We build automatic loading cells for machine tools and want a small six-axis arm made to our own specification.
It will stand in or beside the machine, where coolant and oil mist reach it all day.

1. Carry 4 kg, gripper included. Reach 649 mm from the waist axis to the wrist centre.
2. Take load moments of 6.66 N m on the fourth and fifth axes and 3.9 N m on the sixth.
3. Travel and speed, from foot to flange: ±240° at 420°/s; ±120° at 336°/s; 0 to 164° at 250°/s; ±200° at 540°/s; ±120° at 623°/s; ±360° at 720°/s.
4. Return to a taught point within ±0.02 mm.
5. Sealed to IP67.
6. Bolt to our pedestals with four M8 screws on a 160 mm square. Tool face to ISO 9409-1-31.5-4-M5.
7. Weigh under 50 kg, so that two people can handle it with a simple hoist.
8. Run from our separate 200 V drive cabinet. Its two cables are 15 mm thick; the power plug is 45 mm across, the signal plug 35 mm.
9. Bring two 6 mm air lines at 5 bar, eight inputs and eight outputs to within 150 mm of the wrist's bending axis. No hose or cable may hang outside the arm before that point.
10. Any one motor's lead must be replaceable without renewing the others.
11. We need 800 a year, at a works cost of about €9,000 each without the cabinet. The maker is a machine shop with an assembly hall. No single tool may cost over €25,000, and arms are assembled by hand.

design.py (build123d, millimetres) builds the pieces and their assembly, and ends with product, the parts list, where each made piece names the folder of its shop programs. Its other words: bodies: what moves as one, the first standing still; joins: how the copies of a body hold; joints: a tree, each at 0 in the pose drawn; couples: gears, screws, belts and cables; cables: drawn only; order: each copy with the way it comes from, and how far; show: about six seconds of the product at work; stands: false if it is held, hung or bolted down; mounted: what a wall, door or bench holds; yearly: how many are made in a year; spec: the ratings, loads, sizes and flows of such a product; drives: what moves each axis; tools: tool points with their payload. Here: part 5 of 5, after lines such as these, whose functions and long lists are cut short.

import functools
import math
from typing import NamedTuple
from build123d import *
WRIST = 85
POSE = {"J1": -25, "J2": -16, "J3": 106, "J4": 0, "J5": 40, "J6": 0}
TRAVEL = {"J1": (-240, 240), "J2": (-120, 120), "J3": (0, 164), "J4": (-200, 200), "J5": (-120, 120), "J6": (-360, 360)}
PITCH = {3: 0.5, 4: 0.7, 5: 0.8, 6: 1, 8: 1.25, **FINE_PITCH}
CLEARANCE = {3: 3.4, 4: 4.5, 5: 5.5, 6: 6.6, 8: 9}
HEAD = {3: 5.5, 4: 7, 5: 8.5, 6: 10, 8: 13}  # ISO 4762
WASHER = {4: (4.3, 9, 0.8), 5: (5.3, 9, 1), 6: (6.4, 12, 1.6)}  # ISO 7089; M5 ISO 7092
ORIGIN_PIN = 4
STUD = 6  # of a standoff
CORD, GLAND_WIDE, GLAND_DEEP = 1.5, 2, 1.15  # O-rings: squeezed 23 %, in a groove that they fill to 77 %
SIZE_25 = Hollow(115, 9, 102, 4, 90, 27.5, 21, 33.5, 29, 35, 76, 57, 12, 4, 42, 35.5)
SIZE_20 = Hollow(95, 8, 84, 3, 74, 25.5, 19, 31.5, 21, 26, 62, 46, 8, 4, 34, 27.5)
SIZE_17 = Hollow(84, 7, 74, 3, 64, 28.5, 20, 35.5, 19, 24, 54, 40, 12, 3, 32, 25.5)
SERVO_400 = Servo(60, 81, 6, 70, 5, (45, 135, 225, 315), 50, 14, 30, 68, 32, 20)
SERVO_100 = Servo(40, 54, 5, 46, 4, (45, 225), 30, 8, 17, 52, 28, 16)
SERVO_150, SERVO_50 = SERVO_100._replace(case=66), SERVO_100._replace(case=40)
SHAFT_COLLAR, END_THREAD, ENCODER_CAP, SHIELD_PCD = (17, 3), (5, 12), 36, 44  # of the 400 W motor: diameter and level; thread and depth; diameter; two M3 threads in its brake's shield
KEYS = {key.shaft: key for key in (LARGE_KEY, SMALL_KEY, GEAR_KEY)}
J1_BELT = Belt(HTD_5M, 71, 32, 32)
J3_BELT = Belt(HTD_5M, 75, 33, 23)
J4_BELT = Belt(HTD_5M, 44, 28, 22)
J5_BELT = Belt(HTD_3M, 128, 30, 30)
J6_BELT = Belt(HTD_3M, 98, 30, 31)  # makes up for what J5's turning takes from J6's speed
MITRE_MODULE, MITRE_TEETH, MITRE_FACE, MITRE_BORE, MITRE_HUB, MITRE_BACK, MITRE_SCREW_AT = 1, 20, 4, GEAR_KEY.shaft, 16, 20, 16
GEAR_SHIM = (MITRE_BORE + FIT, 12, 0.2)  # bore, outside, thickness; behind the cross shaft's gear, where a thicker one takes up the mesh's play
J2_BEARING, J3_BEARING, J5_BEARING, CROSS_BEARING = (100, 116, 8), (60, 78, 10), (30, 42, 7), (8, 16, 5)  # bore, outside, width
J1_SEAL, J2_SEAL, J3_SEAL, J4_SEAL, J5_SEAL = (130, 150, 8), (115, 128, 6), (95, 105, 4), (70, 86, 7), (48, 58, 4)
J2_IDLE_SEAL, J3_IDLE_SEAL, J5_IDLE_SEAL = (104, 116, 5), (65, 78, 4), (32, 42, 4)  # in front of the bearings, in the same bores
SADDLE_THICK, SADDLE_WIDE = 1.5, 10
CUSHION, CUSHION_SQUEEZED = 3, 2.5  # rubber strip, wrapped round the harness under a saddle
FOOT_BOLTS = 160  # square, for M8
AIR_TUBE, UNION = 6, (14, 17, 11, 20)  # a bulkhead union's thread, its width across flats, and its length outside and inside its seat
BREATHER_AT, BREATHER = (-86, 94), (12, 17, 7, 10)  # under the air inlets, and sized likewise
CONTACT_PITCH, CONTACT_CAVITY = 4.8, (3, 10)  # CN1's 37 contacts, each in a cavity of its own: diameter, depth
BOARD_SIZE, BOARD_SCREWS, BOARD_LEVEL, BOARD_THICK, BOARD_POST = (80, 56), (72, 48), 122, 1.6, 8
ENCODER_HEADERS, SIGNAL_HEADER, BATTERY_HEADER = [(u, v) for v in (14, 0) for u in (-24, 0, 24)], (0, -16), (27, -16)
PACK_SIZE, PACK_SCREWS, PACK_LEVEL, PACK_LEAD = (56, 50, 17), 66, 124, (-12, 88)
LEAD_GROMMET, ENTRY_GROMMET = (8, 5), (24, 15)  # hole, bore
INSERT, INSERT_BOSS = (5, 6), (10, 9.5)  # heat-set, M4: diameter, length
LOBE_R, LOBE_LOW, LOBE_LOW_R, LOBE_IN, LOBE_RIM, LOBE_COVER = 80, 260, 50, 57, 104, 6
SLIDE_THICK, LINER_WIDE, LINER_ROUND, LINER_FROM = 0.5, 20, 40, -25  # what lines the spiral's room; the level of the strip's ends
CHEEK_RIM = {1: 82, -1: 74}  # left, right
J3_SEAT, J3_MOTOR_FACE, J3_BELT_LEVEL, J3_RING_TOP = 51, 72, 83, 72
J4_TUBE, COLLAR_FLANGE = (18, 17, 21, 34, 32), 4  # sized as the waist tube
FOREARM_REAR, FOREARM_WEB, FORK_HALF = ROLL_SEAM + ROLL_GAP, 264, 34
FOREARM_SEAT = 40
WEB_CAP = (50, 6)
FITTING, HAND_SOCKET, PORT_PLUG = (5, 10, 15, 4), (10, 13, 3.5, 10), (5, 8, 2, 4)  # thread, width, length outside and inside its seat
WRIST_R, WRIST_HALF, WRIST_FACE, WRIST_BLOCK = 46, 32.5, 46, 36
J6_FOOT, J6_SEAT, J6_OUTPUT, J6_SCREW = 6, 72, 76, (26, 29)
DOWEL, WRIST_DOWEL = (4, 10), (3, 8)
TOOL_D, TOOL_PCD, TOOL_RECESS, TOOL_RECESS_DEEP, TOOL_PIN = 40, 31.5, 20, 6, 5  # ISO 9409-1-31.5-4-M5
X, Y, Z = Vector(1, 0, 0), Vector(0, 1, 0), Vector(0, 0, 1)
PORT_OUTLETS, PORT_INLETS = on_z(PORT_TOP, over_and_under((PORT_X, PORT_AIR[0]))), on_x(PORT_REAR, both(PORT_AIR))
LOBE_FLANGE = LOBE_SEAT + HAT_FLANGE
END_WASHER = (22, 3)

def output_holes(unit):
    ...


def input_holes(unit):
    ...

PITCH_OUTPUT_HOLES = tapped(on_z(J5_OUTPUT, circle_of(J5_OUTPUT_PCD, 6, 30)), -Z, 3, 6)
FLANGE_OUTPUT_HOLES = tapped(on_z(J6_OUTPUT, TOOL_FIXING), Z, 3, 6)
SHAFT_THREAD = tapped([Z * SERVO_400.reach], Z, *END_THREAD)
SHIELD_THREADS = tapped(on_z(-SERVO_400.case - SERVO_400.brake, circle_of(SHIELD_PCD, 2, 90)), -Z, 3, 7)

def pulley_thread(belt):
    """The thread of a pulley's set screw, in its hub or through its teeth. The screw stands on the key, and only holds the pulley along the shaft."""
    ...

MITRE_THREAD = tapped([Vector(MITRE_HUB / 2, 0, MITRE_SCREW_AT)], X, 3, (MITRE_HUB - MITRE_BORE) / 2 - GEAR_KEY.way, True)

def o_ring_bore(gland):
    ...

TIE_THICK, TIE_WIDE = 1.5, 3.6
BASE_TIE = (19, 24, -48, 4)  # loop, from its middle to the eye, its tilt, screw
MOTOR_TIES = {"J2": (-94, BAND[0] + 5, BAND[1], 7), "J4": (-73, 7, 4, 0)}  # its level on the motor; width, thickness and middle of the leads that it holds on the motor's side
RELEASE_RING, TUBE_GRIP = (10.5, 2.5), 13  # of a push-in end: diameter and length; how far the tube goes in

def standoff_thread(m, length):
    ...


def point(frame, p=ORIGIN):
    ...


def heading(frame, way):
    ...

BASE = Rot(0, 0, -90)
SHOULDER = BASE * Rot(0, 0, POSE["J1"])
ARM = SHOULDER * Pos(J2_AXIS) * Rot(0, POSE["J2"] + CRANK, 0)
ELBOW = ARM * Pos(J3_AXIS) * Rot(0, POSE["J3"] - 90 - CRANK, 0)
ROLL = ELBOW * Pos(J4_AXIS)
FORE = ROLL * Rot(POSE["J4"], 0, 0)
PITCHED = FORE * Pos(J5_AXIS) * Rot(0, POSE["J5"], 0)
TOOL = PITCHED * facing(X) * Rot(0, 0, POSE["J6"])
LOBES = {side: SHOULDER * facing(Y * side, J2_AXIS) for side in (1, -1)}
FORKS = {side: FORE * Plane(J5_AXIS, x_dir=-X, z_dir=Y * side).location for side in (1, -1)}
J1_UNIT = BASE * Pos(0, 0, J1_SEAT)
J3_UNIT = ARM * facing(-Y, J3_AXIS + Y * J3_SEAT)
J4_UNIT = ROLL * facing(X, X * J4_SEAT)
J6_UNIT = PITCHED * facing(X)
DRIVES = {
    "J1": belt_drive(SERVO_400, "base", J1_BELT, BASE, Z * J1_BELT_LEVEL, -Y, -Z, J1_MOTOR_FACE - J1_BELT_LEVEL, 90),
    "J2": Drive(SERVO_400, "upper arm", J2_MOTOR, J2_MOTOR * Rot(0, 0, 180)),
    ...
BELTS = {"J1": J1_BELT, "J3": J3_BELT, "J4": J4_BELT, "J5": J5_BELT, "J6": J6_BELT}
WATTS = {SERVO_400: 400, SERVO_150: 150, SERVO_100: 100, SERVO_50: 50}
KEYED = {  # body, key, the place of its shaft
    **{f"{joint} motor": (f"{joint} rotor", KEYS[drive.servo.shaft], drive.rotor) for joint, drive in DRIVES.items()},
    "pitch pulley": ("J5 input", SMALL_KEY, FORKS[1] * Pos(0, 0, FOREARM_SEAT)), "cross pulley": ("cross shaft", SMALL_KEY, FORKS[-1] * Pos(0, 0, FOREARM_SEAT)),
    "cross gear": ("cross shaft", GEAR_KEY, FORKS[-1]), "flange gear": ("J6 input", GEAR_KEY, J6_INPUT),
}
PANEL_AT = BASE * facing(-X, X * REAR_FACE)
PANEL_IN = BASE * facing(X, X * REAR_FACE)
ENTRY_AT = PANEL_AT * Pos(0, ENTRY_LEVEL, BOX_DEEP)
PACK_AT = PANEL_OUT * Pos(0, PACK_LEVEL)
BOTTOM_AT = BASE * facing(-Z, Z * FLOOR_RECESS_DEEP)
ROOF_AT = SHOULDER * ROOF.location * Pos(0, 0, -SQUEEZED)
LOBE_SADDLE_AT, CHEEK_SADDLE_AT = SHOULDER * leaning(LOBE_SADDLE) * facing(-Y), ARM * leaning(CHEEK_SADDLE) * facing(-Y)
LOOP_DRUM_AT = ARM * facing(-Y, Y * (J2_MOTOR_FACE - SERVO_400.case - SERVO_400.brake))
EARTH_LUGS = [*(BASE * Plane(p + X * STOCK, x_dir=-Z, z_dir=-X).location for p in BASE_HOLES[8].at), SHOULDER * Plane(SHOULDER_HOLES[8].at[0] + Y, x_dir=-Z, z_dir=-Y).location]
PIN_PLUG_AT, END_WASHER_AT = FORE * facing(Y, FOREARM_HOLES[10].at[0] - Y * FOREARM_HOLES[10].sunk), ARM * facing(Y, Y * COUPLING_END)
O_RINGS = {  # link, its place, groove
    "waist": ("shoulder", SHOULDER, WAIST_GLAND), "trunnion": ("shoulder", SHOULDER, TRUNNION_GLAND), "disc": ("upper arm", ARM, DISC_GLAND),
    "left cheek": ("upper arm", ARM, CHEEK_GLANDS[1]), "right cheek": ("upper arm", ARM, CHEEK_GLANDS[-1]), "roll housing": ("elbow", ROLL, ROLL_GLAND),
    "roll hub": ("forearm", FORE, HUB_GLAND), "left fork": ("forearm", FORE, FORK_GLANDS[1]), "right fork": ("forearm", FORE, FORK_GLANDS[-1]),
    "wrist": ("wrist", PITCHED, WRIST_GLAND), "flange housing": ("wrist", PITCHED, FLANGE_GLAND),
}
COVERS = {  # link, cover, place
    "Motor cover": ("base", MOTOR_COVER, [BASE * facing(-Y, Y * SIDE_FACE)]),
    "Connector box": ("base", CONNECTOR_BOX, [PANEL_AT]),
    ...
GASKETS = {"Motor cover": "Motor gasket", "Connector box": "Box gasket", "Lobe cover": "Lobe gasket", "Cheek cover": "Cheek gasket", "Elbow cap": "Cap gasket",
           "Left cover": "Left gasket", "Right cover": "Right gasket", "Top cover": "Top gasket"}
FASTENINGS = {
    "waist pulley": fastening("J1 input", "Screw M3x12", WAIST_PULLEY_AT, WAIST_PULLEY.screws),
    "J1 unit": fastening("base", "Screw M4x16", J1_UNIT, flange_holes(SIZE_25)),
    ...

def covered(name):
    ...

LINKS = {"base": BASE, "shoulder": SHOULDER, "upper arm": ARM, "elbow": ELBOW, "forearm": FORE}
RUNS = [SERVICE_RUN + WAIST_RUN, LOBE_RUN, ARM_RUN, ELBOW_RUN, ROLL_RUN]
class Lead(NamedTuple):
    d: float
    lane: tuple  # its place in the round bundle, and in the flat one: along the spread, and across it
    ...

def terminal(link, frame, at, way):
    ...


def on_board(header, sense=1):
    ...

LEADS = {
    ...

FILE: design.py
    "battery": Lead(2.5, (), terminal("base", PACK_AT, (0, -PACK_SIZE[1] / 2, 10), -Y), [(-117, 6, 89), (-111, 12, 87), (-97, 14, 88), (-88, 24, 95)], 0, 0, [], on_board(BATTERY_HEADER, -1)),
}


def headings(points):
    """At each point, that of the arc through it and its neighbours."""
    chords = [b - a for a, b in zip(points, points[1:])]
    return [way.normalized() for way in (chords[0], *(a.normalized() * b.length + b.normalized() * a.length for a, b in zip(chords, chords[1:])), chords[-1])]


def lane_points(lane, first, runs):
    stations = [station for run in RUNS for station in run]
    middles = [Vector(point(LINKS[link], Vector(at))) for link, at, *_ in stations]
    points = []
    for (link, _, spread, flat, guided), middle, ahead in zip(stations[:sum(map(len, RUNS[:runs]))], middles, headings(middles)):
        spread, guided = Vector(heading(LINKS[link], spread)), guided and Vector(heading(LINKS[link], guided))
        ahead = guided or ahead
        wide = (spread - ahead * spread.dot(ahead)).normalized()
        u, v = ((1 - flat) * lane[k] + flat * lane[k + 2] for k in (0, 1))
        points.append((link, middle + wide * u + ahead.cross(wide) * v, guided))
    return points[first:]


def cable(name, lead):
    def own(link, spots):
        return [(link, Vector(point(LINKS[link], Vector(spot))), None) for spot in spots]

    points = [lead.source, *own("base", lead.before), *lane_points(lead.lane, lead.first, lead.runs), *own(lead.target[0], lead.after), lead.target]
    ways = [guided or free for (*_, guided), free in zip(points, headings([p for _, p, _ in points]))]
    colour = "blue" if "air" in name else "orange" if "power" in name else "green" if "encoder" in name else "yellow" if "earth" in name else "black"
    return {"d": lead.d, "finish": f"{colour} plastic", "through": [[link, [round(v, 2) for v in p], [round(v, 3) for v in way]] for (link, p, _), way in zip(points, ways)]}


# ---------------------------------------------------------------- pieces

WHITE = "#e8e5e2"
CAST = ("aluminium A356", f"{WHITE} paint")
BILLET = ("aluminium 6061-T6", f"{WHITE} paint")
MADE = {
    CAST: ["Base", "Shoulder", "Upper arm", "Elbow", "Forearm", "Wrist housing"],
    BILLET: ["Origin block", "Flange housing", "Port block"],
    ("aluminium 6061-T6", "aluminium"): ["Roll collar", "Gear case"],
    ("stainless steel 304", "stainless steel"): ["Roll tube"],
    ("aluminium 6063-T6", f"{WHITE} paint"): ["Roll housing"],
    ("ductile iron", "nickel"): ["Waist hub"],
    ("ductile iron", "grey steel"): ["Output cup"],
    ("steel C45", "nickel"): ["Seal ring", "Shoulder trunnion", "Elbow ring", "Elbow trunnion", "Wrist sleeve"],
    ("steel C45", "bright steel"): ["Motor coupling", "Cross shaft"],
    ("aluminium 7075-T6", "grey anodised aluminium"): ["Roll hub", "Waist pulley", "Elbow pulley", "Roll pulley"],
    ("steel C45", "#6b5d4f nickel"): ["Tool flange"],
    ("acetal (POM)", "white plastic"): ["Waist tube", "Loop drum"],
    ("PET", "white plastic"): ["Slide sheet"],
    ("mild steel S235", "zinc steel"): ["Bottom plate", "Connector panel", "Waist motor plate", "Small motor plate", "Roll motor plate", "Saddle bar"],
    ("steel DC01", "zinc steel"): ["Lobe saddle", "Cheek saddle", "Roll saddle"],
    ("mild steel S235", f"{WHITE} paint"): ["Roof plate"],
    ("PBT-GF30", f"{WHITE} plastic"): [name for name in COVERS if name != "Connector box"],
    ("PBT-GF30", "#2b2b2d plastic"): ["Connector box"],
    ("foam", "black rubber"): [*GASKETS.values(), "Port gasket"],  # closed-cell NBR
    ("rubber NBR", "black rubber"): ["Bottom gasket", "Roof gasket"],
    ("FR4", "green plastic"): ["Encoder board"],
}


def bought(name, material, finish, grams, *holes, **more):
    threads = [{"male": False, "d": row.d, "pitch": PITCH[row.d], "from": list(p), "to": list(p - row.out * row.depth)} for row in holes for p in row.at] + more.pop("threads", [])
    return {"bought": name, "material": material, "finish": finish, "grams": grams, **({"threads": threads} if threads else {}), **more}


def male(m, length):
    return [{"male": True, "d": m, "pitch": PITCH[m], "from": [0, 0, 0], "to": [0, 0, -length]}]


def reducer(joint, name, grams, output, input_end=(), finish="grey steel"):
    return {f"{joint} reducer housing": bought(name, "alloy steel", finish, grams[0]),
            f"{joint} reducer output": bought(name, "bearing steel", finish, grams[1], output),
            f"{joint} reducer input": bought(name, "alloy steel", "bright steel", grams[2], *input_end)}


def hollow_reducer(joint, unit, size, ratio, torque, grams, kind="hollow input"):
    return reducer(joint, f"strain wave reducer size {size} with {kind} and crossed roller bearing, {ratio} to 1, {torque[0]} N m at 2000 rpm, {torque[1]} on average, {torque[2]} at peak, bore {unit.bore}", grams, output_holes(unit), [input_holes(unit)])


MOTOR_PARTS = {"case": ("steel", "dark grey paint"), "rotor": ("steel", "bright steel"), "brake": ("steel", "grey steel"), "encoder": ("PBT-GF30", "black plastic")}


def servo_motor(servo, torque, grams):
    name = f"AC servo motor 200 V {WATTS[servo]} W, {torque} N m, 6000 rpm, keyed shaft {servo.shaft} x {servo.reach}, with 24 V spring brake and absolute encoder"
    threads = {"rotor": [SHAFT_THREAD], "brake": [SHIELD_THREADS]} if servo == SERVO_400 else {}
    return {f"{WATTS[servo]} W motor {part}": bought(name, *MOTOR_PARTS[part], weight, *threads.get(part, ())) for part, weight in zip(MOTOR_PARTS, grams)}


def ball_bearing(name, sizes, kind, grams):
    sold = "thin section bearing {} x {} x {}, ".format(*sizes) + kind
    return {f"{name} {ring} ring": bought(sold, "bearing steel", "ground steel", weight) for ring, weight in zip(("outer", "inner"), grams)}


def pulley_piece(belt, grams, kind="two flanges"):
    bore = SERVO_400.shaft if belt == J1_BELT else SERVO_100.shaft
    return bought(f"timing pulley HTD {belt.profile.pitch}M, {belt.driver} teeth, {belt.profile.width} mm belt, bore {bore} with keyway, {kind}", "aluminium 6061", "aluminium", grams, pulley_thread(belt))


def standoff_piece(m, length, grams):
    return bought(f"male-female hexagon standoff M{m} x {length} + {STUD}, {HEAD[m]} across flats, steel", "steel", "zinc steel", grams, standoff_thread(m, length), threads=male(m, STUD))


ENTRY = f"split cable entry frame, IP67, with its flat gasket and two slit grommets that grip cables of {ENTRY_GROMMET[1]} to {ENTRY_GROMMET[1] + 1} mm"
RATIO = {"J1": 80, "J2": 100, "J3": 100, "J4": 50, "J5": 50, "J6": 50}
STANDARDS = {"Screw": ("ISO4762", "black steel"), "Button screw": ("ISO7380", "stainless steel"), "Set screw": ("ISO4026", "black steel")}
SCREWS = [name.rpartition(" ") for name in dict.fromkeys(row.screw for row in FASTENINGS.values())]
PIECES = {
    **{name: {"folder": name.lower().replace(" ", "_"), "material": material, "finish": finish} for (material, finish), names in MADE.items() for name in names},
    **hollow_reducer("J1", SIZE_25, 25, RATIO["J1"], (63, 87, 137), (1428, 420, 200)),
    **hollow_reducer("J2", SIZE_25, 25, RATIO["J2"], (67, 108, 157), (1428, 420, 200), "hollow Oldham input for the motor's shaft to carry"),
    **hollow_reducer("J3", SIZE_20, 20, RATIO["J3"], (40, 49, 82), (938, 276, 120)),
    **hollow_reducer("J4", SIZE_17, 17, RATIO["J4"], (16, 26, 34), (680, 200, 120)),
    **reducer("J5", f"strain wave reducer, shaft input unit 14, {RATIO['J5']} to 1, 7 N m at 2000 rpm, 9 on average, 23 at peak", (230, 75, 40), PITCH_OUTPUT_HOLES, finish="nickel"),
    **reducer("J6", f"strain wave reducer, flange unit 14 with input shaft, {RATIO['J6']} to 1, 7 N m", (300, 100, 50), FLANGE_OUTPUT_HOLES, finish="#6b5d4f nickel"),
    **servo_motor(SERVO_400, 1.3, (900, 380, 420, 100)),
    **servo_motor(SERVO_150, 0.48, (440, 170, 180, 50)),
    **servo_motor(SERVO_100, 0.32, (340, 130, 180, 50)),
    **servo_motor(SERVO_50, 0.16, (230, 90, 180, 50)),
    "Power plug": bought("keyed plug, 6 poles, 250 V 10 A, for motor and brake", "PBT-GF30", "black plastic", 4),
    "Encoder plug": bought("keyed plug, 9 poles, 30 V 1 A, for an encoder", "PBT-GF30", "grey plastic", 4),
    **ball_bearing("J2 bearing", J2_BEARING, "radial, 6.5 kN", (67, 49)),
    **ball_bearing("J3 bearing", J3_BEARING, "radial, sealed, 11.4 kN", (62, 42)),
    **ball_bearing("J5 bearing", J5_BEARING, "radial, sealed, clearance C3, 2.9 kN", (16, 10)),
    **{f"Cross bearing {ring} ring": {"bought": "BEARING 688"} for ring in ("outer", "inner")},
    **{f"{name} seal": bought("slim rotary shaft seal {} x {} x {}, two lips back to back, grease-packed, nbr".format(*seal), "rubber", "black rubber", grams) for name, seal, grams in (
        ("J1", J1_SEAL, 75), ("J2", J2_SEAL, 32), ("J3", J3_SEAL, 14), ("J4", J4_SEAL, 30), ("J5", J5_SEAL, 7), ("J2 idle", J2_IDLE_SEAL, 22), ("J3 idle", J3_IDLE_SEAL, 12), ("J5 idle", J5_IDLE_SEAL, 5))},
    **{f"O-ring {o_ring_bore(gland)}": {"bought": f"ORING {o_ring_bore(gland)}x{CORD}"} for _, _, gland in O_RINGS.values()},
    "Web cap": bought(f"sealing cap {WEB_CAP[0]} x {WEB_CAP[1] - 1}, nbr on steel", "rubber", "grey rubber", 12),
    **{f"{joint} belt": bought(f"timing belt round-tooth {belt.profile.pitch} mm, {belt.profile.width} wide, endless, {belt.teeth * belt.profile.pitch} long, {belt.teeth} teeth", "rubber", "black rubber",
                               round(belt.teeth * belt.profile.pitch ** 2 * belt.profile.width / 1470, 1), flexible=True) for joint, belt in BELTS.items()},
    "J1 motor pulley": pulley_piece(J1_BELT, 75),
    "J3 motor pulley": pulley_piece(J3_BELT, 30),
    "J4 motor pulley": pulley_piece(J4_BELT, 27),
    "J5 motor pulley": pulley_piece(J5_BELT, 14),
    "J6 motor pulley": pulley_piece(J6_BELT, 15),
    "Plain pulley": pulley_piece(J5_BELT, 11, "no flange"),
    "Mitre gear": bought(f"mitre gear, module {MITRE_MODULE}, {MITRE_TEETH} teeth, bore {MITRE_BORE} with keyway, hardened", "case-hardening steel 16MnCr5", "ground steel", 17, MITRE_THREAD),
    "Gear shim": bought(f"shim ring {MITRE_BORE} x {GEAR_SHIM[1]} x {GEAR_SHIM[2]}, DIN 988", "steel", "bright steel", 0.1),
    **{f"Key {key.side}x{key.long}": bought(f"shaft key {key.side} x {key.side} x {key.long}, DIN 6885 A", "steel C45", "bright steel", round(key.side ** 2 * key.long / 135, 1)) for key in KEYS.values()},
    "Dowel": {"bought": "ISO2338 {}x{}".format(*DOWEL)},
    "Wrist dowel": {"bought": "ISO2338 {}x{}".format(*WRIST_DOWEL)},
    "End washer": bought("shaft end washer {} x {} x {}".format(CLEARANCE[END_THREAD[0]], *END_WASHER), "steel", "black steel", 8),
    "Pin plug": bought(f"push-in sealing plug for a {ORIGIN_PIN} mm hole, nbr", "rubber", "black rubber", 0.2),
    "Power socket": bought(f"sealed keyed flange socket CN1, shell size 23, 37 crimp contacts of 1.6 mm at {CONTACT_PITCH} pitch, with leading earth, 250 V 10 A", "zinc", "nickel", 110),
    "Signal socket": bought("sealed keyed flange socket CN2, 37 crimp contacts of 0.8 mm, 60 V 3 A", "zinc", "nickel", 70),
    "Battery pack": bought("backup battery 3.6 V 6 Ah, three lithium thionyl chloride cells in a holder, not rechargeable, with fuse", "PP", "black plastic", 75),
    "Insert": {"bought": f"INSERT M4x{INSERT[1]}"},
    "Entry frame": bought(ENTRY, "PA66", "black plastic", 33),
    "Entry gasket": bought(ENTRY, "rubber", "black rubber", 1.5),
    "Box grommet": bought(ENTRY, "rubber", "black rubber", 6),
    "Lead grommet": bought("rubber grommet for an {0} mm hole, {0} x {1}, 3 mm panel".format(*LEAD_GROMMET), "rubber", "black rubber", 0.5, flexible=True),
    "Earth terminal": bought("crimp ring terminal M5, bare, serrated, 0.5-1.5 mm2", "copper, tinned", "tin", 0.7),
    "Base tie": bought(f"cable tie {TIE_WIDE} x 150 with an M{BASE_TIE[3]} eye, nylon, 180 N", "PA66", "black plastic", 0.9, flexible=True),
    **{f"{joint} tie": bought(f"cable tie {TIE_WIDE} x {length}, nylon, 180 N", "PA66", "black plastic", length / 200, flexible=True) for joint, length in (("J2", 300), ("J4", 200))},
    **{f"{name} cushion": bought(f"nitrile rubber strip {SADDLE_WIDE} x {CUSHION}, self-adhesive, cut to length", "rubber", "black rubber", grams) for name, grams in (("Lobe", 2.7), ("Cheek", 2.4), ("Roll", 2.3))},
    "Lobe liner": bought(f"polyester slide strip {LINER_WIDE} x {SLIDE_THICK}, self-adhesive, cut to length", "PET", "white plastic", 3.8, flexible=True),
    "Tube bush": bought(f"push-on end bush for {J4_TUBE[0]} mm conduit, nylon", "PA66", "black plastic", 0.9),
    "Air union": bought(f"push-in bulkhead union M{UNION[0]} x {PITCH[UNION[0]]} with bonded sealing washer, {AIR_TUBE} mm tube at both ends, 10 bar", "brass", "nickel", 30, threads=male(UNION[0], UNION[3] - RELEASE_RING[1])),
    "Breather": bought(f"membrane breather M{BREATHER[0]} x {PITCH[BREATHER[0]]} with sealing ring, oil-repellent, IP68", "PA66", "black plastic", 2.5, threads=male(BREATHER[0], BREATHER[3])),
    "Air fitting": bought(f"straight push-in fitting M{FITTING[0]} with sealing ring, {AIR_TUBE} mm tube, 10 bar", "brass", "nickel", 5, threads=male(FITTING[0], FITTING[3])),
    "Port plug": bought(f"blanking plug M{PORT_PLUG[0]} with sealing ring, 10 bar", "brass", "nickel", 1.3, threads=male(PORT_PLUG[0], PORT_PLUG[3])),
    "Gripper socket": bought(f"miniature push-pull socket M{HAND_SOCKET[0]} x {PITCH[HAND_SOCKET[0]]} with sealing ring and cap, 19 poles, 30 V 1 A, IP68 mated or not", "brass", "nickel", 7, threads=male(HAND_SOCKET[0], HAND_SOCKET[3])),
    "Lobe standoff": standoff_piece(4, LOBE_RIM - LOBE_FLANGE, 8),
    "Cheek standoff": standoff_piece(4, CHEEK_RIM[1] - J3_RING_TOP, 3),
    "Board standoff": standoff_piece(3, BOARD_POST, 1.5),
    "Grease plug": {"bought": "ISO4026 M6x8", "finish": "black steel"},
    **{f"{kind} {size}": {"bought": f"{STANDARDS[kind][0]} {size}", "finish": STANDARDS[kind][1]} for kind, _, size in SCREWS if kind in STANDARDS},
    **{f"Sealing screw M4x{length}": bought(f"sealing socket screw M4 x {length} with a nitrile O-ring under its head", material, finish, grams, threads=male(4, length))
       for length, material, finish, grams in ((10, "stainless steel", "stainless steel", 1.7), (12, "steel", "black steel", 1.9))},
    **{f"Washer screw M{m}x{length}": bought(f"socket screw with captive washer M{m} x {length}", "steel", "black steel", grams, threads=male(m, length - WASHER[m][2]))
       for m, length, grams in ((4, 10, 2), (4, 12, 2.2), (5, 12, 3.5), (6, 16, 6.5))},
}


# ---------------------------------------------------------------- bodies, joints and drives

def one(*names):
    return [f"{name}-1" for name in names]


def pair(*names):
    return [f"{name}-{k}" for name in names for k in (1, 2)]


def screws(key):
    """The names of a fastening's copies."""
    keys, row = list(FASTENINGS), FASTENINGS[key]
    before = sum(len(FASTENINGS[other].places) for other in keys[:keys.index(key)] if FASTENINGS[other].screw == row.screw)
    return [f"{row.screw}-{before + k}" for k in range(1, len(row.places) + 1)]


def motor(joint, *parts):
    servo = DRIVES[joint].servo
    number = [other for other in DRIVES if DRIVES[other].servo == servo].index(joint) + 1
    return [f"{WATTS[servo]} W motor {part}-{number}" for part in parts]


def plugs(joint):
    return [f"{kind} plug-{joint[1]}" for kind in ("Power", "Encoder")]


def o_ring(key):
    bores = [o_ring_bore(gland) for _, _, gland in O_RINGS.values()]
    k = list(O_RINGS).index(key)
    return f"O-ring {bores[k]}-{bores[:k + 1].count(bores[k])}"


def key_of(name):
    sizes = [key for _, key, _ in KEYED.values()]
    k = list(KEYED).index(name)
    return f"Key {sizes[k].side}x{sizes[k].long}-{sizes[:k + 1].count(sizes[k])}"


def reducer_parts(joint):
    return one(*(f"{joint} reducer {part}" for part in ("housing", "output", "input")))


MOTOR_PULLEYS = {"J1": "J1 motor pulley-1", "J3": "J3 motor pulley-1", "J4": "J4 motor pulley-1", "J5": "J5 motor pulley-1", "J6": "J6 motor pulley-1"}
DRIVEN_PULLEYS = {"J1": "Waist pulley-1", "J3": "Elbow pulley-1", "J4": "Roll pulley-1", "J5": "Plain pulley-1", "J6": "Plain pulley-2"}
MOTOR_PLATES = {"J1": "Waist motor plate-1", "J3": "Small motor plate-1", "J4": "Roll motor plate-1", "J5": "Small motor plate-2", "J6": "Small motor plate-3"}
INSERTS = [f"Insert-{k}" for k in range(1, 5)]
BODIES = {
    "base": one("Base", "J1 seal", "J1 reducer housing", "Base tie") + pair("Earth terminal"),
    "shoulder": one("Shoulder", "Waist hub", "Waist tube", "J1 reducer output", "Roof gasket", "Roof plate", "Output cup", "Shoulder trunnion", "Lobe saddle", "Lobe cushion", "Lobe liner", "Slide sheet", "J2 reducer output", "J2 bearing inner ring", "J2 seal") + ["Earth terminal-3"],
    "upper arm": one("Upper arm", "J2 bearing outer ring", "J2 idle seal", "Seal ring", "J2 reducer housing", "Elbow ring", "Elbow trunnion", "Cheek saddle", "Cheek cushion", "J2 tie", "Loop drum", "J3 reducer housing", "J3 bearing inner ring"),
    "elbow": one("Elbow", "J3 seal", "J3 idle seal", "J3 bearing outer ring", "J3 reducer output", "Roll housing", "Origin block", "J4 seal", "J4 reducer housing", "J4 tie") + pair("Dowel"),
    "forearm": one("Forearm", "Roll hub", "Roll tube", "Roll collar", "Roll saddle", "Roll cushion", "Saddle bar", "J4 reducer output", "Web cap", "Port block", "Port gasket", "Pin plug",
                   "J5 reducer housing", "Wrist sleeve", "J5 bearing inner ring") + pair("Cross bearing outer ring") + pair("Tube bush"),
    "wrist": one("Wrist housing", "Gear case", "J5 seal", "J5 idle seal", "J5 bearing outer ring", "J5 reducer output", "Flange housing", "J6 reducer housing") + pair("Wrist dowel"),
    "flange": one("Tool flange", "J6 reducer output") + ["Dowel-3"],
    **{f"{joint} input": [f"{joint} reducer input-1", DRIVEN_PULLEYS[joint]] for joint in ("J1", "J3", "J4", "J5")},
    "J6 input": ["J6 reducer input-1", "Mitre gear-2"],
    "cross shaft": ["Cross shaft-1", "Mitre gear-1", "Gear shim-1", DRIVEN_PULLEYS["J6"], *pair("Cross bearing inner ring")],
    **{f"{joint} rotor": motor(joint, "rotor") for joint in DRIVES},
}
BODIES["J2 rotor"] += ["Motor coupling-1", "End washer-1", "J2 reducer input-1"]
for joint, drive in DRIVES.items():
    BODIES[drive.link] += motor(joint, "case", "brake", "encoder") + plugs(joint)
    if joint in BELTS:
        BODIES[drive.link] += [f"{joint} belt-1", MOTOR_PLATES[joint]]
        BODIES[f"{joint} rotor"] += [MOTOR_PULLEYS[joint]]
for name, (link, _, places) in COVERS.items():
    BODIES[link] += [f"{piece}-{k + 1}" for piece in (name, GASKETS[name]) for k in range(len(places))]
for key, (link, _, _) in O_RINGS.items():
    BODIES[link] += [o_ring(key)]
for name, (body, _, _) in KEYED.items():
    BODIES[body] += [key_of(name)]
for key, row in FASTENINGS.items():
    BODIES[row.body] += screws(key)

JOINS = [[*copies, "press"] for copies in (
    ("J1 seal-1", "Base-1"), ("J2 seal-1", "Shoulder-1"), ("J3 seal-1", "Elbow-1"), ("J4 seal-1", "Roll housing-1"), ("J5 seal-1", "Wrist housing-1"),
    ("J2 idle seal-1", "Upper arm-1"), ("J3 idle seal-1", "Elbow-1"), ("J5 idle seal-1", "Wrist housing-1"),
    ("J2 bearing outer ring-1", "Upper arm-1"), ("J3 bearing outer ring-1", "Elbow-1"), ("J5 bearing outer ring-1", "Wrist housing-1"),
    *((ring, "Cross shaft-1") for ring in pair("Cross bearing inner ring")),
    ("Web cap-1", "Forearm-1"), ("Pin plug-1", "Forearm-1"), ("Roll tube-1", "Roll collar-1"), *((bush, "Roll tube-1") for bush in pair("Tube bush")), *((insert, "Connector box-1") for insert in INSERTS),
    *((dowel, "Elbow-1") for dowel in pair("Dowel")), *((dowel, "J5 reducer output-1") for dowel in pair("Wrist dowel")), ("Dowel-3", "J6 reducer output-1"),
    *((key_of(name), BODIES[body][0]) for name, (body, _, _) in KEYED.items()))]
JOINS += [[plug, *motor(joint, "brake"), "press"] for joint in DRIVES for plug in plugs(joint)]  # the plugs slide in and latch
JOINS += [["Lead grommet-1", "Connector panel-1", "snap"], *([*one(f"{name} cushion", f"{name} saddle"), "clamp"] for name in ("Lobe", "Cheek", "Roll"))]
JOINS += [[*copies, "glue"] for copies in (*((ring, "Wrist sleeve-1") for ring in pair("Cross bearing outer ring")),
                                           ("Gear case-1", "Wrist housing-1"), ("Lobe liner-1", "Shoulder-1"), ("Slide sheet-1", "Lobe cover-2"))]
JOINS += [[f"{joint} tie-1", *motor(joint, "brake"), "tie"] for joint in MOTOR_TIES]


def hinge(name, on, moves, frame, axis=Z):
    joint = {"name": name, "type": "hinge", "on": on, "moves": moves, "at": point(frame), "axis": heading(frame, axis)}
    return {**joint, "range": [end - POSE[name] for end in TRAVEL[name]]} if name in TRAVEL else joint

# The controller ends each travel. A cell that needs a fixed limit on J1 bolts a bracket to the base's stop threads and a dog to the shoulder's.
# Just past straight, J3 comes to rest on its two stop screws.
JOINTS = [
    hinge("J1", "base", "shoulder", J1_UNIT), hinge("J2", "shoulder", "upper arm", ARM, Y), hinge("J3", "upper arm", "elbow", ELBOW, Y),
    hinge("J4", "elbow", "forearm", J4_UNIT), hinge("J5", "forearm", "wrist", PITCHED, Y), hinge("J6", "wrist", "flange", TOOL * Pos(0, 0, J6_OUTPUT)),
    hinge("J1 input", "base", "J1 input", J1_UNIT), hinge("J3 input", "upper arm", "J3 input", J3_UNIT, -Z), hinge("J4 input", "elbow", "J4 input", J4_UNIT),
    hinge("J5 input", "forearm", "J5 input", FORKS[1] * Pos(0, 0, FOREARM_SEAT)), hinge("J6 input", "wrist", "J6 input", J6_UNIT * Pos(0, 0, WRIST_FACE)),
    hinge("cross shaft", "wrist", "cross shaft", FORKS[-1] * Pos(0, 0, FORK_HALF)),
    *(hinge(f"{joint} rotor", drive.link, f"{joint} rotor", drive.rotor) for joint, drive in DRIVES.items()),
]
COUPLES = [
    *({"follows": "J2 rotor" if joint == "J2" else f"{joint} input", "drive": joint, "ratio": -ratio, "between": one(f"{joint} reducer input", f"{joint} reducer output"), "unit": True} for joint, ratio in RATIO.items()),
    {"follows": "cross shaft", "drive": "J6 input", "ratio": -1, "between": pair("Mitre gear")},
    *({"follows": f"{joint} rotor", "drive": "cross shaft" if joint == "J6" else f"{joint} input", "between": [MOTOR_PULLEYS[joint], DRIVEN_PULLEYS[joint]], "belt": f"{joint} belt-1"} for joint in BELTS),
]
# Rated: the motor's torque through belt and reducer at 60 to 70 %, within the reducer's average torque. Peak: the reducer's limit, or three times rated.
RATINGS = {"J1": (72, 137, 420), "J2": (90, 157, 336), "J3": (48, 82, 250), "J4": (12, 34, 540), "J5": (9, 23, 623), "J6": (4.8, 14.4, 720)}  # N m, N m, degrees a second


# ---------------------------------------------------------------- order of assembly

def put(copies, frame=None, way=Z, travel=60):
    step = {"put": [copies] if isinstance(copies, str) else copies}
    return step if frame is None else {**step, "from": heading(frame, way), "travel": travel}


def screw_in(*keys):
    return [put(screws(key), FASTENINGS[key].places[0], Z, 40) for key in keys]


def aside(name, steps, frame, way=Z, travel=120):
    """Built on the bench, then put in as one."""
    return [{"group": name, "steps": steps}, put(f"@{name}", frame, way, travel)]


def plug_in(joint):
    """Straight out of the sockets, then along the motor to where there is room."""
    return {**put(plugs(joint)), "path": [heading(DRIVES[joint].motor, move) for move in (Y * 5, Z * 8, Y * 40)]}


def lay_in(*keys):
    return [put(o_ring(key), O_RINGS[key][1], O_RINGS[key][2].out) for key in keys]


def key_in(name):
    return put(key_of(name), KEYED[name][2], X, 20)


def motor_set(joint, way, travel, plugged=True):
    """A motor with its plate and pulley, then the plate's screws and the belt."""
    # The endless belt is looped over both pulleys with the motor slid inward, and tightened before the plate's screws are
    drive = DRIVES[joint]
    steps = [put(motor(joint, *MOTOR_PARTS)), put(MOTOR_PLATES[joint], drive.motor), *screw_in(f"{joint} motor"), key_in(f"{joint} motor"), put(MOTOR_PULLEYS[joint], drive.motor), *screw_in(f"{joint} pulley")]
    return [*aside(f"{joint} motor", steps + [plug_in(joint)] * plugged, drive.motor, way, travel), *screw_in(f"{joint} plate"), {**put(f"{joint} belt-1"), "in_place": "wound"}, *[plug_in(joint)] * (not plugged)]


def bearing(name, number=1):
    return [f"{name} {ring} ring-{number}" for ring in ("outer", "inner")]


def close(name):
    def lid(copy, place):
        return aside("right lobe cover", [put(copy), put("Slide sheet-1", place, -Z)], place, Z, 80) if copy == "Lobe cover-2" else [put(copy, place, Z, 80)]

    return [step for k, place in enumerate(covered(name), 1) for step in (put(f"{GASKETS[name]}-{k}", place), *lid(f"{name}-{k}", place), *screw_in(f"{name}-{k}"))]


# Every screw but the covers' and the earth's has thread locker. It also seals those whose threads run through to the outside:
# in the cheeks, in the forearm's fork, over the base's rear block, and the grease plug.
ORDER = [
    put("Base-1"), *screw_in("stop threads"),
    *aside("J1 unit", [put(reducer_parts("J1")), put("Waist pulley-1", J1_UNIT, -Z), *screw_in("waist pulley")], BASE, Z, 170), *screw_in("J1 unit"),
    put("J1 seal-1", BASE, Z, 20),
    *motor_set("J1", -Y, 100),
    *aside("shoulder", [put("Shoulder-1"), put("J2 seal-1", LOBES[1]), *lay_in("waist", "trunnion"), *screw_in("origin plug"),
                        *aside("waist hub", [put("Waist hub-1"), put("Waist tube-1", SHOULDER, Z, 170), *screw_in("waist tube")], SHOULDER, -Z, 30), *screw_in("waist hub")], BASE, Z, 170),
    *screw_in("J1 output"), put("Roof gasket-1", ROOF_AT, Z, 220), put("Roof plate-1", ROOF_AT, Z, 220), *screw_in("roof"),

    *aside("upper arm", [put("Upper arm-1"), put(bearing("J2 bearing"), ARM, -Y), put("J2 idle seal-1", ARM, -Y), *lay_in("disc", "left cheek", "right cheek")], ARM, Z, 180),
    *aside("J2 unit", [put(reducer_parts("J2")), put("Seal ring-1", ARM, -Y), put("Motor coupling-1", ARM, -Y), *screw_in("coupling")], ARM, Y, 90), *screw_in("J2 unit"),
    put("Output cup-1", ARM, Y), *screw_in("J2 output", "output cup"),
    *aside("J2 motor", [put(motor("J2", *MOTOR_PARTS)), key_in("J2 motor"), plug_in("J2")], ARM, -Y, 170), *screw_in("J2 motor"),
    put("End washer-1", ARM, Y), *screw_in("shaft end"),
    put("Shoulder trunnion-1", ARM, -Y, 70), *screw_in("shoulder trunnion", "lobe standoffs 1", "lobe standoffs -1"),
    put("Loop drum-1", LOOP_DRUM_AT), *screw_in("loop drum"), put("Lobe liner-1", LOBES[-1]),

    *aside("elbow", [put("Elbow-1"), put("J3 seal-1", ELBOW, Y), put(bearing("J3 bearing"), ELBOW, -Y), put("J3 idle seal-1", ELBOW, -Y), put(pair("Dowel"), ELBOW, X)], ARM, Z, 130),
    *aside("J3 unit", [put(reducer_parts("J3")), put("Elbow ring-1", ARM, Y), *screw_in("J3 unit"), put("Elbow pulley-1", ARM, Y), *screw_in("elbow pulley")], ARM, Y, 70),
    *screw_in("elbow ring", "J3 output", "cheek standoffs"), put("Elbow trunnion-1", ARM, -Y), *screw_in("elbow trunnion", "J3 stop 1", "J3 stop -1"),
    *motor_set("J3", Z, 120),
    *aside("J4 unit", [put("Roll housing-1"), put(reducer_parts("J4"), ROLL, X, 100), *screw_in("J4 unit"), put("Roll pulley-1", ROLL, -X), *screw_in("roll pulley"),
                       put("J4 seal-1", ROLL, X), put("Origin block-1", ROLL, -Z), *screw_in("origin block"), *lay_in("roll housing")], ROLL, X), *screw_in("roll housing"),
    *motor_set("J4", -Z, 120),

    *aside("forearm", [put("Forearm-1"), *lay_in("roll hub", "left fork", "right fork"), put("Pin plug-1", PIN_PLUG_AT),
                       *aside("roll hub", [put("Roll hub-1"), *aside("roll tube", [put("Roll tube-1"), put("Roll collar-1", FORE, X), put("Tube bush-2", FORE, X)], FORE, X), *screw_in("roll collar")], FORE, -X, 30), *screw_in("roll hub")], FORE, X, 120),
    *screw_in("J4 output"), put("Web cap-1", FORE, X, 130), put("Tube bush-1", FORE, -X, 110),
    *aside("wrist", [put("Wrist housing-1"), put("Gear case-1", PITCHED, -Y), put("J5 seal-1", PITCHED, Y), put(bearing("J5 bearing"), PITCHED, -Y), put("J5 idle seal-1", PITCHED, -Y), *lay_in("wrist"), *screw_in("grease plug")], FORE, X, 100),
    *aside("J5 unit", [put(reducer_parts("J5")), put(pair("Wrist dowel"), FORKS[1], -Z), key_in("pitch pulley"), put(DRIVEN_PULLEYS["J5"], FORKS[1]), *screw_in("pitch pulley")], FORKS[1], Z, 50), *screw_in("J5 unit", "J5 output"),
    # The cross shaft stands with its collar on the anvil, and each bearing is pressed on by its inner ring: the first before the sleeve slides over it, the second after.
    *aside("cross shaft", [put("Cross shaft-1"), put(bearing("Cross bearing", 1), FORKS[-1]), put("Wrist sleeve-1", FORKS[-1]), put(bearing("Cross bearing", 2), FORKS[-1]),
                           put("Gear shim-1", FORKS[-1], -Z), key_in("cross gear"), put("Mitre gear-1", FORKS[-1], -Z), *screw_in("cross gear"), key_in("cross pulley"), put(DRIVEN_PULLEYS["J6"], FORKS[-1]), *screw_in("cross pulley")], FORKS[-1], Z, 60), *screw_in("sleeve"),
    *aside("J6 unit", [put("Flange housing-1"), *lay_in("flange housing"), put(reducer_parts("J6"), J6_UNIT, Z, 80), *screw_in("J6 unit"), key_in("flange gear"), put("Mitre gear-2", J6_UNIT, -Z), *screw_in("flange gear")], J6_UNIT, Z, 60),
    *screw_in("flange housing"), put("Dowel-3", TOOL), put("Tool flange-1", TOOL), *screw_in("tool flange"),
    *motor_set("J5", Z, 120, False), *motor_set("J6", Z, 120, False),

    # Each lead goes in with its motor or socket. Its other end, with bare crimp contacts in a sleeve, is now pulled down to the base on a draw cord,
    # one lead after the other, from cover to cover; the air tubes go last. So any one lead can be unlatched, drawn out and changed.
    # They pass inside the J1 and J4 belts. The spiral is laid at J2's middle, and ties and saddles are closed when all leads are in.
    put("Roll saddle-1", FORE), *aside("port block", [put("Port block-1"), *screw_in("gripper socket", "port plugs", "air fittings")], FORE, Z, 60), *screw_in("port block"),
    *screw_in("air unions", "breather"), *({**put(f"{name} tie-1"), "in_place": "tied"} for name in (*MOTOR_TIES, "Base")), *screw_in("base tie"),
    put("Lobe cushion-1", LOBE_SADDLE_AT), put("Cheek cushion-1", CHEEK_SADDLE_AT), put("Roll cushion-1", FORE),
    put("Lobe saddle-1", LOBE_SADDLE_AT), put("Cheek saddle-1", CHEEK_SADDLE_AT), put("Saddle bar-1", FORE), *screw_in("lobe saddle", "cheek saddle", "roll saddle"), put("Port gasket-1", FORE),
    # The earth lugs are screwed down through the open window. The panel then stands 100 behind it, on the service loop, while the contacts are latched in and the board is plugged.
    *(step for k, place in enumerate(EARTH_LUGS, 1) for step in (put(f"Earth terminal-{k}", place), *screw_in(f"earth {k}"))),
    *aside("panel", [put("Connector panel-1"), put("Signal socket-1", PANEL_AT), put("Power socket-1", PANEL_AT), *screw_in("socket 1", "socket 2", "board posts"), put("Encoder board-1", PANEL_IN),
                     *screw_in("board"), put("Lead grommet-1", PANEL_AT), put("Battery pack-1", PANEL_AT), *screw_in("battery")], PANEL_AT, Z, 100), *screw_in("panel"),
    put("Bottom gasket-1", BOTTOM_AT), put("Bottom plate-1", BOTTOM_AT), *screw_in("bottom"),
    *(step for name in COVERS for step in close(name)),
    put(INSERTS, PANEL_AT),
    *aside("entry", [put("Entry frame-1"), put(pair("Box grommet"), ENTRY_AT, -Y), put("Entry frame-2", ENTRY_AT, -Y), put("Entry gasket-1", ENTRY_AT, -Z)], ENTRY_AT, Z, 40), *screw_in("entry 1", "entry 2"),
]

product = {
    "name": "Six-axis articulated arm, 4 kg, 649 mm, IP67",
    "yearly": 800,
    "pieces": PIECES,
    "bodies": BODIES,
    "joins": JOINS,
    "joints": JOINTS,
    "couples": COUPLES,
    "drives": [{"joint": joint, "by": motor(joint, "case", "rotor"), "rated": rated, "peak": peak, "speed": speed, "brake": True, **({"with": "J5"} if joint == "J6" else {})}
               for joint, (rated, peak, speed) in RATINGS.items()],
    "tools": [{"on": "Tool flange-1", "at": point(TOOL, Z * WRIST), "payload_kg": 4}],
    # Rails, all from the controller, which holds the six drivers and the two-channel stop circuit; the stop opens the drivers' contactor and the brakes' supply.
    #   200 V three-phase from each driver, by CN1 and a power lead (U, V, W, earth, brake pair) to each motor:
    #     J1 and J2 2.6 A, 8 A peak, on 0.5 mm2; J3 1.3 A, 4 A peak, and J4 to J6 0.9 A, 2.7 A peak, on 0.25 mm2. Each driver limits its own current.
    #   Earth, 1 mm2, from CN1 to a screw of its own in the base, and from a second one to the shoulder; upper arm, elbow and forearm by their motors' earth cores. No lead enters the wrist.
    #   24 V, 1.7 A for the six spring brakes (0.33 A on J1 and J2, 0.26 A on the others), each from its own output, in the same leads.
    #   5 V, 0.6 A for the six encoders, by CN2 and the encoder trunk to the board, then an encoder lead (5 V, 0 V, backup, RS-485 pair) to each.
    #   3.6 V, under 1 mA, from the battery pack by the board: it keeps the encoders' turn counts while the 5 V is off. Each encoder measures it and warns when it runs low.
    #   24 V, 1 A for the gripper's eight inputs and eight outputs, by CN2 and the gripper signal lead (2 x 0.14 and 16 x 0.05 mm2) to the gripper socket.
    #   No lead has a jacket: each is a bunch of loose, fine-stranded ETFE cores, 1.3 across at most, in an open braid, so that they shift when the bundle twists.
    #     They are greased in the tubes and the spiral. In the roll tube the bundle is 13.5 across in a bore of 17, and J4 twists it over 340.
    #   Air, 5 bar, from the two unions by 6 mm polyurethane tubes to the port block, whose M5 ports take the gripper's fittings.
    #   Collisions are found from motor current; there is no other sensor and no fan.
    "cables": [cable(name, lead) for name, lead in LEADS.items()],
    "order": ORDER,
    "show": [
        {"move": {"J2": 55, "J3": -10, "J5": 5}, "seconds": 1},
        {"move": {"J2": 20, "J3": -15, "J5": 45, "J6": 90}, "seconds": 0.7},
        {"move": {"J1": 130, "J2": 10, "J3": -40, "J4": 100, "J5": 20, "J6": 180}, "seconds": 1.3},
        {"move": {"J2": 50, "J3": -60, "J4": 180, "J5": -70, "J6": -180}, "seconds": 1},
        {"move": {"J1": -60, "J2": 15, "J3": 25, "J4": -30, "J5": -90, "J6": -90}, "seconds": 1.4},
        {"move": {joint: 0 for joint in POSE}, "seconds": 0.9},
    ],
    "stands": False,
    "mounted": ["Base-1"],
    "spec": {"grams": 41000, "ip": 67, "volts": 200, "mates": [["Tool flange-1", f"PCD {TOOL_PCD}"], ["Base-1", f"holes {FOOT_BOLTS}"]],
             "flows": [{"of": "air", "bar": 5, "in": point(FORE, inlet - X * FITTING[2] / 2), "out": point(FORE, outlet - Z * (PORT_PLUG[3] + 0.5)), "bore": FITTING[0] / 2}
                       for inlet, outlet in zip(PORT_INLETS, PORT_OUTLETS)],
             "loads": [{"on": "Tool flange-1", "newtons": 40, "way": [0, 0, -1], "at": point(TOOL, Z * WRIST)},
                       *({"joint": joint, "newton_metres": moment} for joint, moment in (("J4", 6.66), ("J5", 6.66), ("J6", 3.9)))]},
}
